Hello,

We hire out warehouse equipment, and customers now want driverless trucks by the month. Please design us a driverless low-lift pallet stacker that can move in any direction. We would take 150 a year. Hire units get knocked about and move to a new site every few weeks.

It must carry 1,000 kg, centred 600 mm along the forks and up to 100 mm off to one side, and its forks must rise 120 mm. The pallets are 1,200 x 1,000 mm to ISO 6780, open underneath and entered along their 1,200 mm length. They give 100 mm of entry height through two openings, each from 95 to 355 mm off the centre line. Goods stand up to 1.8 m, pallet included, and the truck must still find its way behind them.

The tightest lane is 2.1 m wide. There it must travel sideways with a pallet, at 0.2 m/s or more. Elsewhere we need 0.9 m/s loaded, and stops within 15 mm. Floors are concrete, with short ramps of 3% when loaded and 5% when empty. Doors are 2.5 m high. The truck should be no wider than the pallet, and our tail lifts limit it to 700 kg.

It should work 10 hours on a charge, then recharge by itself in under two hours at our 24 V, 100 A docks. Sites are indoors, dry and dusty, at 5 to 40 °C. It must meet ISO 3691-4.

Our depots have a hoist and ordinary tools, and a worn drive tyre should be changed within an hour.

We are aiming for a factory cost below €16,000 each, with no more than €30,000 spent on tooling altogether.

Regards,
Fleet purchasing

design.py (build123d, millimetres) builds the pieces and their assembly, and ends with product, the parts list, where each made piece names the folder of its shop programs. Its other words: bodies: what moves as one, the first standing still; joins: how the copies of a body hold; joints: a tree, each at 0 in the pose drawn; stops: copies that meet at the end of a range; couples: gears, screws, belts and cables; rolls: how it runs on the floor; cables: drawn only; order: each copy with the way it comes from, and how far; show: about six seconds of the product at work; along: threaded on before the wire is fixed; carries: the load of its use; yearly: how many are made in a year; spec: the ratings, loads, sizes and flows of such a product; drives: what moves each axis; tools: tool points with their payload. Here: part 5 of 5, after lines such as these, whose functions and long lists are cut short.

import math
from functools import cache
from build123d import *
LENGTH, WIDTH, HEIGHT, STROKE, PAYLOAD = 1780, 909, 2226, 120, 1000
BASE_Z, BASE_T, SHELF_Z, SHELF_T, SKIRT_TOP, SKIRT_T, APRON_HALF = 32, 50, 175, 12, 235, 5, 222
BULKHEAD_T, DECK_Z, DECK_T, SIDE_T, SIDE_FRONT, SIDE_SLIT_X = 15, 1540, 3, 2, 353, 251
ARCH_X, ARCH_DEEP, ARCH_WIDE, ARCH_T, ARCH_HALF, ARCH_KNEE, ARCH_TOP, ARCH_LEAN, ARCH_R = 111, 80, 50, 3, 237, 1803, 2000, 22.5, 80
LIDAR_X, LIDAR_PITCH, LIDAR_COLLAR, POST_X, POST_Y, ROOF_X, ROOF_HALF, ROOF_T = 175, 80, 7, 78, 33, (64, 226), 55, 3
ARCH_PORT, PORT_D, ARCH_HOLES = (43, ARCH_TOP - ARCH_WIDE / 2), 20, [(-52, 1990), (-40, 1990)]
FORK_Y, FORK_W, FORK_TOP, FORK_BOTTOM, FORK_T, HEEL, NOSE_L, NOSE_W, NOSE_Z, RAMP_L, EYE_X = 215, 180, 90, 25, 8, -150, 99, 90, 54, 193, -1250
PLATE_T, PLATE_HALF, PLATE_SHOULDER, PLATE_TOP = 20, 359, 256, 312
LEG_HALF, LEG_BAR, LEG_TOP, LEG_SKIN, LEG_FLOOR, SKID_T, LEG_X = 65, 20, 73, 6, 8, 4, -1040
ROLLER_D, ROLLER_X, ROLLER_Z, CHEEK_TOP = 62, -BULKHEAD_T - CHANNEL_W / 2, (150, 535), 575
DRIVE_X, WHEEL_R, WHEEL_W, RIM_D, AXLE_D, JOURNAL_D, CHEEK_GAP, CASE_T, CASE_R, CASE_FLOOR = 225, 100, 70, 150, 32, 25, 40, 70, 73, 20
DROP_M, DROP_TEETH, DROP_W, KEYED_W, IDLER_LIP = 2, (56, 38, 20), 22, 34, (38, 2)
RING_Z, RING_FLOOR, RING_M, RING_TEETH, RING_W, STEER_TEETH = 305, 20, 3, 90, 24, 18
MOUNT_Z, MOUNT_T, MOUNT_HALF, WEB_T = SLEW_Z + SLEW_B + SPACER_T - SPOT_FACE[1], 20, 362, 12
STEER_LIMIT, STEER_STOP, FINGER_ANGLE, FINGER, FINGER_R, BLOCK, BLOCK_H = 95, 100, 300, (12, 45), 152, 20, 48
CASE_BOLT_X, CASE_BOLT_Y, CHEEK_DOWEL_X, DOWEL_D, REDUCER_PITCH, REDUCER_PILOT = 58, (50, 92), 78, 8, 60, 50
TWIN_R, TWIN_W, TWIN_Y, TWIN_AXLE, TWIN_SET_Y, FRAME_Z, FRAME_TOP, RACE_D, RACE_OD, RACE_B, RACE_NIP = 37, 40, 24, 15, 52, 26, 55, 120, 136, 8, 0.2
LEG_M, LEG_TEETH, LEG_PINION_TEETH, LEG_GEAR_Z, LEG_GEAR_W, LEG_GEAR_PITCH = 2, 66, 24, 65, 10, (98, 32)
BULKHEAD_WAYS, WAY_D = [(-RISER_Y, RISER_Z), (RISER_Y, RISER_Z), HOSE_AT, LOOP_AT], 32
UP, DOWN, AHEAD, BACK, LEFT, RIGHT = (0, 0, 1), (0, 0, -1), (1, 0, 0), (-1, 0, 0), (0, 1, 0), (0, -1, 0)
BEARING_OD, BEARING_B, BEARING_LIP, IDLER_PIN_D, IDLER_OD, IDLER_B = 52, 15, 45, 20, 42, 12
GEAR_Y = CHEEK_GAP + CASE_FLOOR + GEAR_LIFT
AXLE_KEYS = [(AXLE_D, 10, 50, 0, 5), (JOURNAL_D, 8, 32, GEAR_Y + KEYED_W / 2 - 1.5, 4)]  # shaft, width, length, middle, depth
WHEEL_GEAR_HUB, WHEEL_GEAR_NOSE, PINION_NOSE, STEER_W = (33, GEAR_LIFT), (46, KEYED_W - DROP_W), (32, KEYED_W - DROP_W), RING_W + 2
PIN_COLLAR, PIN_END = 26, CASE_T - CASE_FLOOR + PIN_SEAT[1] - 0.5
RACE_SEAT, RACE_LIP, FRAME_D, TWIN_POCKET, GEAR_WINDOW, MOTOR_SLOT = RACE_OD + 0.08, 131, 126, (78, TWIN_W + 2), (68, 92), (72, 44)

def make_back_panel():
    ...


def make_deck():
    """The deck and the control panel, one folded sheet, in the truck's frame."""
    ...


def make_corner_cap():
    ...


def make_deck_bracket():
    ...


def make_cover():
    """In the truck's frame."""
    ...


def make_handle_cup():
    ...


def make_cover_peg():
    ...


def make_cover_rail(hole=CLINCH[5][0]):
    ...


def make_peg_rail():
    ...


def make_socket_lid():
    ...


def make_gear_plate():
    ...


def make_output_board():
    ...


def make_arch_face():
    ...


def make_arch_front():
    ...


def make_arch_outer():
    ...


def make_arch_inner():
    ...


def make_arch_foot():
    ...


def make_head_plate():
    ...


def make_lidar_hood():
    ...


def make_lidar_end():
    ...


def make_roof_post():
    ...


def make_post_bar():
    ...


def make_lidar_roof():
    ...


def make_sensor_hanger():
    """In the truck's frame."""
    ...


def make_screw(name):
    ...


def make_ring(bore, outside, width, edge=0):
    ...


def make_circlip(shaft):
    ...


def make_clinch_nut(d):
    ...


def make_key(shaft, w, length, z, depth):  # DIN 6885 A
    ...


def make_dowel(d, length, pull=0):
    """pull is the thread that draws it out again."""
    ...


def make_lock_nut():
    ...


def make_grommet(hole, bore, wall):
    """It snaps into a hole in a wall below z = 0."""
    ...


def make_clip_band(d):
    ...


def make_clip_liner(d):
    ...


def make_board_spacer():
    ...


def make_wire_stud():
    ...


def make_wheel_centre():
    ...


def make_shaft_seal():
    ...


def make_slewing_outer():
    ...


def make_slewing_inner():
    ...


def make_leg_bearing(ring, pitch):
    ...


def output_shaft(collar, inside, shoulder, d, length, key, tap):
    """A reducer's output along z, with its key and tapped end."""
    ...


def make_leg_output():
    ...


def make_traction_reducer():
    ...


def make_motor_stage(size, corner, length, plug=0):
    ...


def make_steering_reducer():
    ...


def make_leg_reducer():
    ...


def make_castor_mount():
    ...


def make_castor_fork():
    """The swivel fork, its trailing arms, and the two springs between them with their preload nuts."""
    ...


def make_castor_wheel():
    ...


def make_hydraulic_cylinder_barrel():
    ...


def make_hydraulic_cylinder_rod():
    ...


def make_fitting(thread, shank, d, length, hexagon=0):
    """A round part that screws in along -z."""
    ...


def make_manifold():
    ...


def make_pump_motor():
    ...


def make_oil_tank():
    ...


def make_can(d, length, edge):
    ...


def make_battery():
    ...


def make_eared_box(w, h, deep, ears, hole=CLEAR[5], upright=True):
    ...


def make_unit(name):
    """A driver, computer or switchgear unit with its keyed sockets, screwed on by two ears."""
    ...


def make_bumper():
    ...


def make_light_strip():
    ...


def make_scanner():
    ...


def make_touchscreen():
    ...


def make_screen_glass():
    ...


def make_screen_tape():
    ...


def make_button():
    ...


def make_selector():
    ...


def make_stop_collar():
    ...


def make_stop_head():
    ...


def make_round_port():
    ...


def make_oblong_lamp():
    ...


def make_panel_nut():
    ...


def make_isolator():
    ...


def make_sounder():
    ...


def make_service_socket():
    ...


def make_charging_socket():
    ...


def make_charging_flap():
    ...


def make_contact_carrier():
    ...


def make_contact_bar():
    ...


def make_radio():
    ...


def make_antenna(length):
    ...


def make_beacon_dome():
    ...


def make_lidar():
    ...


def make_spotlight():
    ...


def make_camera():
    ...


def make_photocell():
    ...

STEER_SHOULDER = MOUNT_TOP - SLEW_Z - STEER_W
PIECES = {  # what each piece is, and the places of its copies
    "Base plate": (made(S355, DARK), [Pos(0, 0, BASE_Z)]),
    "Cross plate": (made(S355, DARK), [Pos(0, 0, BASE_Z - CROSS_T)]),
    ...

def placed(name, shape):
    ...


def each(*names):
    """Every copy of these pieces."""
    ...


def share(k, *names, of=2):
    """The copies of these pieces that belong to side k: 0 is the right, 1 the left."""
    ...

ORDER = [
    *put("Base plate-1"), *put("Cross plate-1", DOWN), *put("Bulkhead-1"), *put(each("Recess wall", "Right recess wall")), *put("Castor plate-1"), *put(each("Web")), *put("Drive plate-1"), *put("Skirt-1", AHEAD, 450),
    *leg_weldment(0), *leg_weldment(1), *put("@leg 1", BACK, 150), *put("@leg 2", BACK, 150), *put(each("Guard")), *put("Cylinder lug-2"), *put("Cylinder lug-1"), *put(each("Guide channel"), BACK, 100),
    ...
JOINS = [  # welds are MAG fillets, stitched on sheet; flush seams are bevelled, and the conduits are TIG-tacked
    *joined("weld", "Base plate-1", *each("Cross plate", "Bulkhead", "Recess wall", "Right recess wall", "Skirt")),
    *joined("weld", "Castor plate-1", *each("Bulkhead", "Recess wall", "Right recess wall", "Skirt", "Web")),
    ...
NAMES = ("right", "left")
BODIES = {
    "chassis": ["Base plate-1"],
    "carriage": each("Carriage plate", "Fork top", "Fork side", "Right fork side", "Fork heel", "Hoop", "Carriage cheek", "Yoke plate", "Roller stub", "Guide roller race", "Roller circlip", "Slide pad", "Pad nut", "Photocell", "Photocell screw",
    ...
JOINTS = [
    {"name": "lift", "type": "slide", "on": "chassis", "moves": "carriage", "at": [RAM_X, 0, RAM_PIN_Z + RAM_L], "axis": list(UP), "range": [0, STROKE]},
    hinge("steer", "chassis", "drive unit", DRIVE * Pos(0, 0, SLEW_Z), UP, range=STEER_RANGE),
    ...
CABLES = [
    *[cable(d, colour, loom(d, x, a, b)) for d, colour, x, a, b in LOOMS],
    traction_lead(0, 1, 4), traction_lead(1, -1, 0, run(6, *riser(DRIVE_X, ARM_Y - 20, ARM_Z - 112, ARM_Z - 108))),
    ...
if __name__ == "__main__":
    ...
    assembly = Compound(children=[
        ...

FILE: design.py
        *placed("Back panel", make_back_panel()),  # Back panel
        *placed("Deck", make_deck()),  # Deck
        *placed("Corner cap", make_corner_cap()),  # Corner cap
        *placed("Deck bracket", make_deck_bracket()),  # Deck bracket
        *placed("Cover", make_cover()),  # Cover
        *placed("Handle cup", make_handle_cup()),  # Handle cup
        *placed("Cover peg", make_cover_peg()),  # Cover peg
        *placed("Cover rail", make_cover_rail()),  # Cover rail
        *placed("Peg rail", make_peg_rail()),  # Peg rail
        *placed("Socket lid", make_socket_lid()),  # Socket lid
        *placed("Gear plate", make_gear_plate()),  # Gear plate
        *placed("Output board", make_output_board()),  # Output board
        *placed("Arch face", make_arch_face()),  # Arch face
        *placed("Arch front", make_arch_front()),  # Arch front
        *placed("Arch outer", make_arch_outer()),  # Arch outer
        *placed("Arch inner", make_arch_inner()),  # Arch inner
        *placed("Arch foot", make_arch_foot()),  # Arch foot
        *placed("Head plate", make_head_plate()),  # Head plate
        *placed("Lidar hood", make_lidar_hood()),  # Lidar hood
        *placed("Lidar end", make_lidar_end()),  # Lidar end
        *placed("Post bar", make_post_bar()),  # Post bar
        *placed("Roof post", make_roof_post()),  # Roof post
        *placed("Lidar roof", make_lidar_roof()),  # Lidar roof
        *placed("Sensor hanger", make_sensor_hanger()),  # Sensor hanger
        *placed("Slewing outer ring", make_slewing_outer()),  # Slewing outer ring
        *placed("Slewing inner ring", make_slewing_inner()),  # Slewing inner ring
        *placed("Wheel bearing outer", make_ring(33.8, BEARING_OD, BEARING_B, 1)),  # Wheel bearing outer
        *placed("Wheel bearing inner", make_ring(JOURNAL_D, 33.6, BEARING_B)),  # Wheel bearing inner
        *placed("Idler bearing outer", make_ring(27.2, IDLER_OD, IDLER_B, 0.6)),  # Idler bearing outer
        *placed("Idler bearing inner", make_ring(IDLER_PIN_D, 27, IDLER_B)),  # Idler bearing inner
        *placed("Idler shim", make_ring(IDLER_PIN_D + 0.1, PIN_COLLAR, IDLER_LIP[1])),  # Idler shim
        *placed("Cover dowel", make_dowel(5, 24)),  # Cover dowel
        *placed("Case dowel", make_dowel(DOWEL_D, 24)),  # Case dowel
        *placed("Cheek dowel", make_dowel(DOWEL_D, 40, pull=5)),  # Cheek dowel
        *placed("Stop finger", make_dowel(*FINGER)),  # Stop finger
        *placed("Wheel centre", make_wheel_centre()),  # Wheel centre
        *placed("Drive tyre", make_ring(RIM_D, 2 * WHEEL_R, WHEEL_W, 6)),  # Drive tyre
        *placed("Shaft seal", make_shaft_seal()),  # Shaft seal
        *placed("Hub key", make_key(*AXLE_KEYS[0])),  # Hub key
        *placed("Gear key", make_key(*AXLE_KEYS[1])),  # Gear key
        *placed("Axle washer", make_ring(10.5, 30, 2.5)),  # Axle washer
        *placed("Traction pinion washer", make_ring(6.4, 18, 1.6)),  # Traction pinion washer
        *placed("Steering pinion washer", make_ring(8.4, 24, 2)),  # Steering pinion washer
        *placed("Leg pinion washer", make_ring(5.3, 15, 1)),  # Leg pinion washer
        *placed("Traction reducer", make_traction_reducer()),  # Traction reducer
        *placed("Traction motor", make_motor_stage(80, 16, 135)),  # Traction motor
        *placed("Traction brake", make_can(100, 48, 2)),  # Traction brake
        *placed("Traction encoder", make_motor_stage(72, 24, 28, 18)),  # Traction encoder
        *placed("Traction output", output_shaft(22, -30, GEAR_Y - CHEEK_GAP, 16, KEYED_W, 5, 6)),  # Traction output
        *placed("Steering reducer", make_steering_reducer()),  # Steering reducer
        *placed("Steering motor", make_motor_stage(60, 12, 80)),  # Steering motor
        *placed("Steering encoder", make_motor_stage(56, 16, 26, 14)),  # Steering encoder
        *placed("Steering output", output_shaft(25, -30, STEER_SHOULDER, 20, STEER_W, 6, 8)),  # Steering output
        *placed("Leg reducer", make_leg_reducer()),  # Leg reducer
        *placed("Leg motor", make_motor_stage(40, 7, 80)),  # Leg motor
        *placed("Leg encoder", make_motor_stage(38, 10, 24, 10)),  # Leg encoder
        *placed("Leg output", make_leg_output()),  # Leg output
        *placed("Leg bearing outer", make_leg_bearing(RACE_OD, 127.7)),  # Leg bearing outer
        *placed("Leg bearing inner", make_leg_bearing(RACE_D, 127.5)),  # Leg bearing inner
        *placed("Leg dowel", make_dowel(5, 24)),  # Leg dowel
        *placed("Load roller", make_ring(21.5, 2 * TWIN_R, TWIN_W, 3)),  # Load roller
        *placed("Load roller bearing", make_ring(TWIN_AXLE, 21.4, TWIN_POCKET[1] - 0.2)),  # Load roller bearing
        *placed("Castor mount", make_castor_mount()),  # Castor mount
        *placed("Castor fork", make_castor_fork()),  # Castor fork
        *placed("Castor wheel", make_castor_wheel()),  # Castor wheel
        *placed("Guide roller", make_ring(38.1, ROLLER_D, 24, 2)),  # Guide roller
        *placed("Guide roller race", make_ring(25, 38, 25)),  # Guide roller race
        *placed("Roller circlip", make_circlip(25)),  # Roller circlip
        *placed("Pad nut", make_lock_nut()),  # Pad nut
        *placed("Cylinder barrel", make_hydraulic_cylinder_barrel()),  # Cylinder barrel
        *placed("Cylinder rod", make_hydraulic_cylinder_rod()),  # Cylinder rod
        *placed("Burst valve", make_fitting(13.2, 10, 17, 30, 19)),  # Burst valve
        *placed("Breather", make_fitting(13.2, 10, 14, 12, 17)),  # Breather
        *placed("Manifold", make_manifold()),  # Manifold
        *placed("Pressure sensor", make_fitting(13.2, 10, 20, 50, 22)),  # Pressure sensor
        *placed("Pump motor", make_pump_motor()),  # Pump motor
        *placed("Oil tank", make_oil_tank()),  # Oil tank
        *placed("Battery", make_battery()),  # Battery
        *placed("Height encoder", make_eared_box(56, 56, 56, 38, upright=False)),  # Height encoder
        *placed("Wire stud", make_wire_stud()),  # Wire stud
        *placed("Junction box", make_eared_box(50, 60, 30, 38)),  # Junction box
        *placed("Pallet sensor", make_fitting(12, PLATE_T - 2, 14, 20, 17)),  # Pallet sensor
        *placed("Photocell", make_photocell()),  # Photocell
        *placed("Main fuse", make_unit("Main fuse")),  # Main fuse
        *placed("Contactor", make_unit("Contactor")),  # Contactor
        *placed("Logic fuse", make_unit("Logic fuse")),  # Logic fuse
        *placed("Precharge", make_unit("Precharge")),  # Precharge
        *placed("Bus block", make_unit("Bus block")),  # Bus block
        *placed("Traction driver", make_unit("Traction driver")),  # Traction driver
        *placed("Steering driver", make_unit("Steering driver")),  # Steering driver
        *placed("Computer", make_unit("Computer")),  # Computer
        *placed("Safety controller", make_unit("Safety controller")),  # Safety controller
        *placed("Network switch", make_unit("Network switch")),  # Network switch
        *placed("Converter", make_unit("Converter")),  # Converter
        *placed("Terminal row", make_unit("Terminal row")),  # Terminal row
        *placed("Board spacer", make_board_spacer()),  # Board spacer
        *placed("Bumper", make_bumper()),  # Bumper
        *placed("Light strip", make_light_strip()),  # Light strip
        *placed("Scanner", make_scanner()),  # Scanner
        *placed("Scanner socket", make_fitting(12, 10, 14, 15, 17)),  # Scanner socket
        *placed("Touchscreen", make_touchscreen()),  # Touchscreen
        *placed("Screen glass", make_screen_glass()),  # Screen glass
        *placed("Screen tape", make_screen_tape()),  # Screen tape
        *placed("Green button", make_button()),  # Green button
        *placed("Blue button", make_button()),  # Blue button
        *placed("Red button", make_button()),  # Red button
        *placed("Pendant port", make_round_port()),  # Pendant port
        *placed("Selector", make_selector()),  # Selector
        *placed("Status lamp", make_oblong_lamp()),  # Status lamp
        *placed("Stop collar", make_stop_collar()),  # Stop collar
        *placed("Stop head", make_stop_head()),  # Stop head
        *placed("Panel nut", make_panel_nut()),  # Panel nut
        *placed("Isolator", make_isolator()),  # Isolator
        *placed("Bulkhead grommet", make_grommet(WAY_D, 24, BULKHEAD_T)),  # Bulkhead grommet
        *placed("Castor plate grommet", make_grommet(WAY_D, 24, SHELF_T)),  # Castor plate grommet
        *placed("Drive plate grommet", make_grommet(WAY_D, 24, MOUNT_T)),  # Drive plate grommet
        *placed("Leg grommet", make_grommet(WAY_D, 24, LEG_SKIN)),  # Leg grommet
        *placed("Arch grommet", make_grommet(PORT_D, 15, ARCH_T)),  # Arch grommet
        *placed("Motor clip band", make_clip_band(16)),  # Motor clip band
        *placed("Motor clip liner", make_clip_liner(16)),  # Motor clip liner
        *placed("Cable clip band", make_clip_band(6)),  # Cable clip band
        *placed("Cable clip liner", make_clip_liner(6)),  # Cable clip liner
        *placed("Sounder", make_sounder()),  # Sounder
        *placed("Service socket", make_service_socket()),  # Service socket
        *placed("Charging socket", make_charging_socket()),  # Charging socket
        *placed("Charging flap", make_charging_flap()),  # Charging flap
        *placed("Contact carrier", make_contact_carrier()),  # Contact carrier
        *placed("Contact bar", make_contact_bar()),  # Contact bar
        *placed("Radio", make_radio()),  # Radio
        *placed("Rod antenna", make_antenna(174)),  # Rod antenna
        *placed("Whip antenna", make_antenna(152)),  # Whip antenna
        *placed("Buzzer", make_fitting(12, 8, 28, 34)),  # Buzzer
        *placed("Beacon base", make_fitting(12, 8, 70, 10)),  # Beacon base
        *placed("Beacon dome", make_beacon_dome()),  # Beacon dome
        *placed("Lidar", make_lidar()),  # Lidar
        *placed("Lidar window", make_can(76, 43 - LIDAR_COLLAR, 1)),  # Lidar window
        *placed("Spotlight", make_spotlight()),  # Spotlight
        *placed("Camera", make_camera()),  # Camera
        *placed("Side nut", make_clinch_nut(4)),  # Side nut
        *placed("Deck nut", make_clinch_nut(6)),  # Deck nut
        *placed("Arch nut", make_clinch_nut(6)),  # Arch nut
        *placed("Rail nut", make_clinch_nut(5)),  # Rail nut
        *placed("Band screw", make_screw("Band screw")),  # Band screw
        *placed("Leg lid screw", make_screw("Leg lid screw")),  # Leg lid screw
        *placed("Keeper screw", make_screw("Keeper screw")),  # Keeper screw
        *placed("Leg motor screw", make_screw("Leg motor screw")),  # Leg motor screw
        *placed("Leg gear screw", make_screw("Leg gear screw")),  # Leg gear screw
        *placed("Leg pinion screw", make_screw("Leg pinion screw")),  # Leg pinion screw
        *placed("Axle set screw", make_screw("Axle set screw")),  # Axle set screw
        *placed("Reducer screw", make_screw("Reducer screw")),  # Reducer screw
        *placed("Axle screw", make_screw("Axle screw")),  # Axle screw
        *placed("Traction pinion screw", make_screw("Traction pinion screw")),  # Traction pinion screw
        *placed("Retainer screw", make_screw("Retainer screw")),  # Retainer screw
        *placed("Case screw", make_screw("Case screw")),  # Case screw
        *placed("Case bolt", make_screw("Case bolt")),  # Case bolt
        *placed("Cheek bolt", make_screw("Cheek bolt")),  # Cheek bolt
        *placed("Outer ring screw", make_screw("Outer ring screw")),  # Outer ring screw
        *placed("Inner ring screw", make_screw("Inner ring screw")),  # Inner ring screw
        *placed("Steering motor screw", make_screw("Steering motor screw")),  # Steering motor screw
        *placed("Steering pinion screw", make_screw("Steering pinion screw")),  # Steering pinion screw
        *placed("Castor screw", make_screw("Castor screw")),  # Castor screw
        *placed("Photocell screw", make_screw("Photocell screw")),  # Photocell screw
        *placed("Junction screw", make_screw("Junction screw")),  # Junction screw
        *placed("Stop screw", make_screw("Stop screw")),  # Stop screw

        *placed("Pin screw", make_screw("Pin screw")),  # Pin screw
        *placed("Encoder screw", make_screw("Encoder screw")),  # Encoder screw
        *placed("Pack screw", make_screw("Pack screw")),  # Pack screw
        *placed("Pump screw", make_screw("Pump screw")),  # Pump screw
        *placed("Runner screw", make_screw("Runner screw")),  # Runner screw
        *placed("Battery screw", make_screw("Battery screw")),  # Battery screw
        *placed("Clip screw", make_screw("Clip screw")),  # Clip screw
        *placed("Unit screw", make_screw("Unit screw")),  # Unit screw
        *placed("Board screw", make_screw("Board screw")),  # Board screw
        *placed("Plate screw", make_screw("Plate screw")),  # Plate screw
        *placed("Back screw", make_screw("Back screw")),  # Back screw
        *placed("Side screw", make_screw("Side screw")),  # Side screw
        *placed("Rail screw", make_screw("Rail screw")),  # Rail screw
        *placed("Socket screw", make_screw("Socket screw")),  # Socket screw
        *placed("Charging screw", make_screw("Charging screw")),  # Charging screw
        *placed("Lid screw", make_screw("Lid screw")),  # Lid screw
        *placed("Sounder screw", make_screw("Sounder screw")),  # Sounder screw
        *placed("Contact screw", make_screw("Contact screw")),  # Contact screw
        *placed("Bar screw", make_screw("Bar screw")),  # Bar screw
        *placed("Screen screw", make_screw("Screen screw")),  # Screen screw
        *placed("Radio screw", make_screw("Radio screw")),  # Radio screw
        *placed("Deck screw", make_screw("Deck screw")),  # Deck screw
        *placed("Bracket screw", make_screw("Bracket screw")),  # Bracket screw
        *placed("Foot screw", make_screw("Foot screw")),  # Foot screw
        *placed("Lidar screw", make_screw("Lidar screw")),  # Lidar screw
        *placed("Post screw", make_screw("Post screw")),  # Post screw
        *placed("Roof screw", make_screw("Roof screw")),  # Roof screw
        *placed("Hood screw", make_screw("Hood screw")),  # Hood screw
        *placed("Camera screw", make_screw("Camera screw")),  # Camera screw
        *placed("Spotlight screw", make_screw("Spotlight screw")),  # Spotlight screw
        *placed("Scanner bracket screw", make_screw("Scanner bracket screw")),  # Scanner bracket screw
        *placed("Scanner screw", make_screw("Scanner screw")),  # Scanner screw
        *placed("Cover screw", make_screw("Cover screw")),  # Cover screw
    ])

product = {
    "name": "Omnidirectional autonomous pallet stacker",
    "yearly": 150,
    "pieces": {name: piece if "bought" in piece else {"folder": name.lower().replace(" ", "_"), **piece} for name, (piece, _) in PIECES.items()},
    "bodies": BODIES,
    "joins": JOINS,
    "joints": JOINTS,
    "stops": [{"joint": "lift", "at": 0, "between": ["Carriage plate-1", "Cross plate-1"]}, {"joint": "lift", "at": STROKE, "between": ["Carriage cheek-1", "Lift stop-1"]}],
    "couples": [
        {"follows": "idler", "drive": "traction", "ratio": -DROP_TEETH[0] / DROP_TEETH[1], "between": ["Idler gear-1", "Wheel gear-1"]},
        {"follows": "traction pinion", "drive": "idler", "ratio": -DROP_TEETH[1] / DROP_TEETH[2], "between": ["Traction pinion-1", "Idler gear-1"]},
        {"follows": "steering pinion", "drive": "steer", "ratio": -RING_TEETH / STEER_TEETH, "between": ["Steering pinion-1", "Ring gear-1"]},
        *[{"follows": f"{NAMES[k]} leg pinion", "drive": f"{NAMES[k]} steer", "ratio": -LEG_TEETH / LEG_PINION_TEETH, "between": share(k, "Leg pinion", "Leg gear")} for k in (0, 1)],
    ],
    "drives": [  # 3.2 N m x 28, 0.64 N m x 200 and 0.32 N m x 192.5, less losses; 100 and 105 bar on a 40 mm bore
        {"joint": "traction", "by": ["Traction reducer-1", "Traction output-1"], "rated": 75, "peak": 190, "speed": 640, "brake": True},
        {"joint": "steer", "by": ["Steering reducer-1", "Steering output-1"], "rated": 105, "peak": 250, "speed": 90},
        *[{"joint": f"{NAMES[k]} steer", "by": share(k, "Leg reducer", "Leg output"), "rated": 42, "peak": 90, "speed": 90} for k in (0, 1)],
        {"joint": "lift", "by": ["Cylinder barrel-1", "Cylinder rod-1"], "rated": 12500, "peak": 13200, "speed": 30, "brake": True},  # the closed check and lowering valves hold the load; there is no brake
    ],
    "tools": [{"on": "Carriage plate-1", "at": [HEEL - 600, 0, FORK_TOP], "payload_kg": PAYLOAD}],
    "rolls": {"along": list(AHEAD), "driven_by": "traction",
              "wheels": [["traction", "Drive tyre-1"], *[[f"load roller {k + 1}", f"Load roller-{k + 1}"] for k in range(4)], *[[f"{NAMES[k]} castor wheel", f"Castor wheel-{k + 1}"] for k in (0, 1)]]},
    "carries": [{"on": each("Fork top"), "newtons": PAYLOAD * 9.81}],
    "cables": CABLES,
    "order": ORDER,
    "show": [
        {"move": {"traction": -400}, "seconds": 1.2},
        {"move": {"lift": STROKE}, "seconds": 1.2},
        {"move": {"traction": 0}, "seconds": 1.2},
        {"move": {"steer": 90, "right steer": 90, "left steer": 90, "right castor swivel": 90, "left castor swivel": 90}, "seconds": 1},
        {"move": {"steer": 0, "right steer": 0, "left steer": 0, "right castor swivel": 0, "left castor swivel": 0}, "seconds": 1},
        {"move": {"lift": 0}, "seconds": 1},
    ],
    "spec": {"size": [LENGTH, WIDTH, HEIGHT], "grams": 600000, "volts": 24, "watts": 330, "run_hours": 10,  # watts is the mean over a shift; lifting or speeding up takes about 1,200
             "work": [{"drive": "lift", "by": "fluid", "out": "lift", "travel": STROKE, "newtons": 11000, "rated": 12500}]},
}
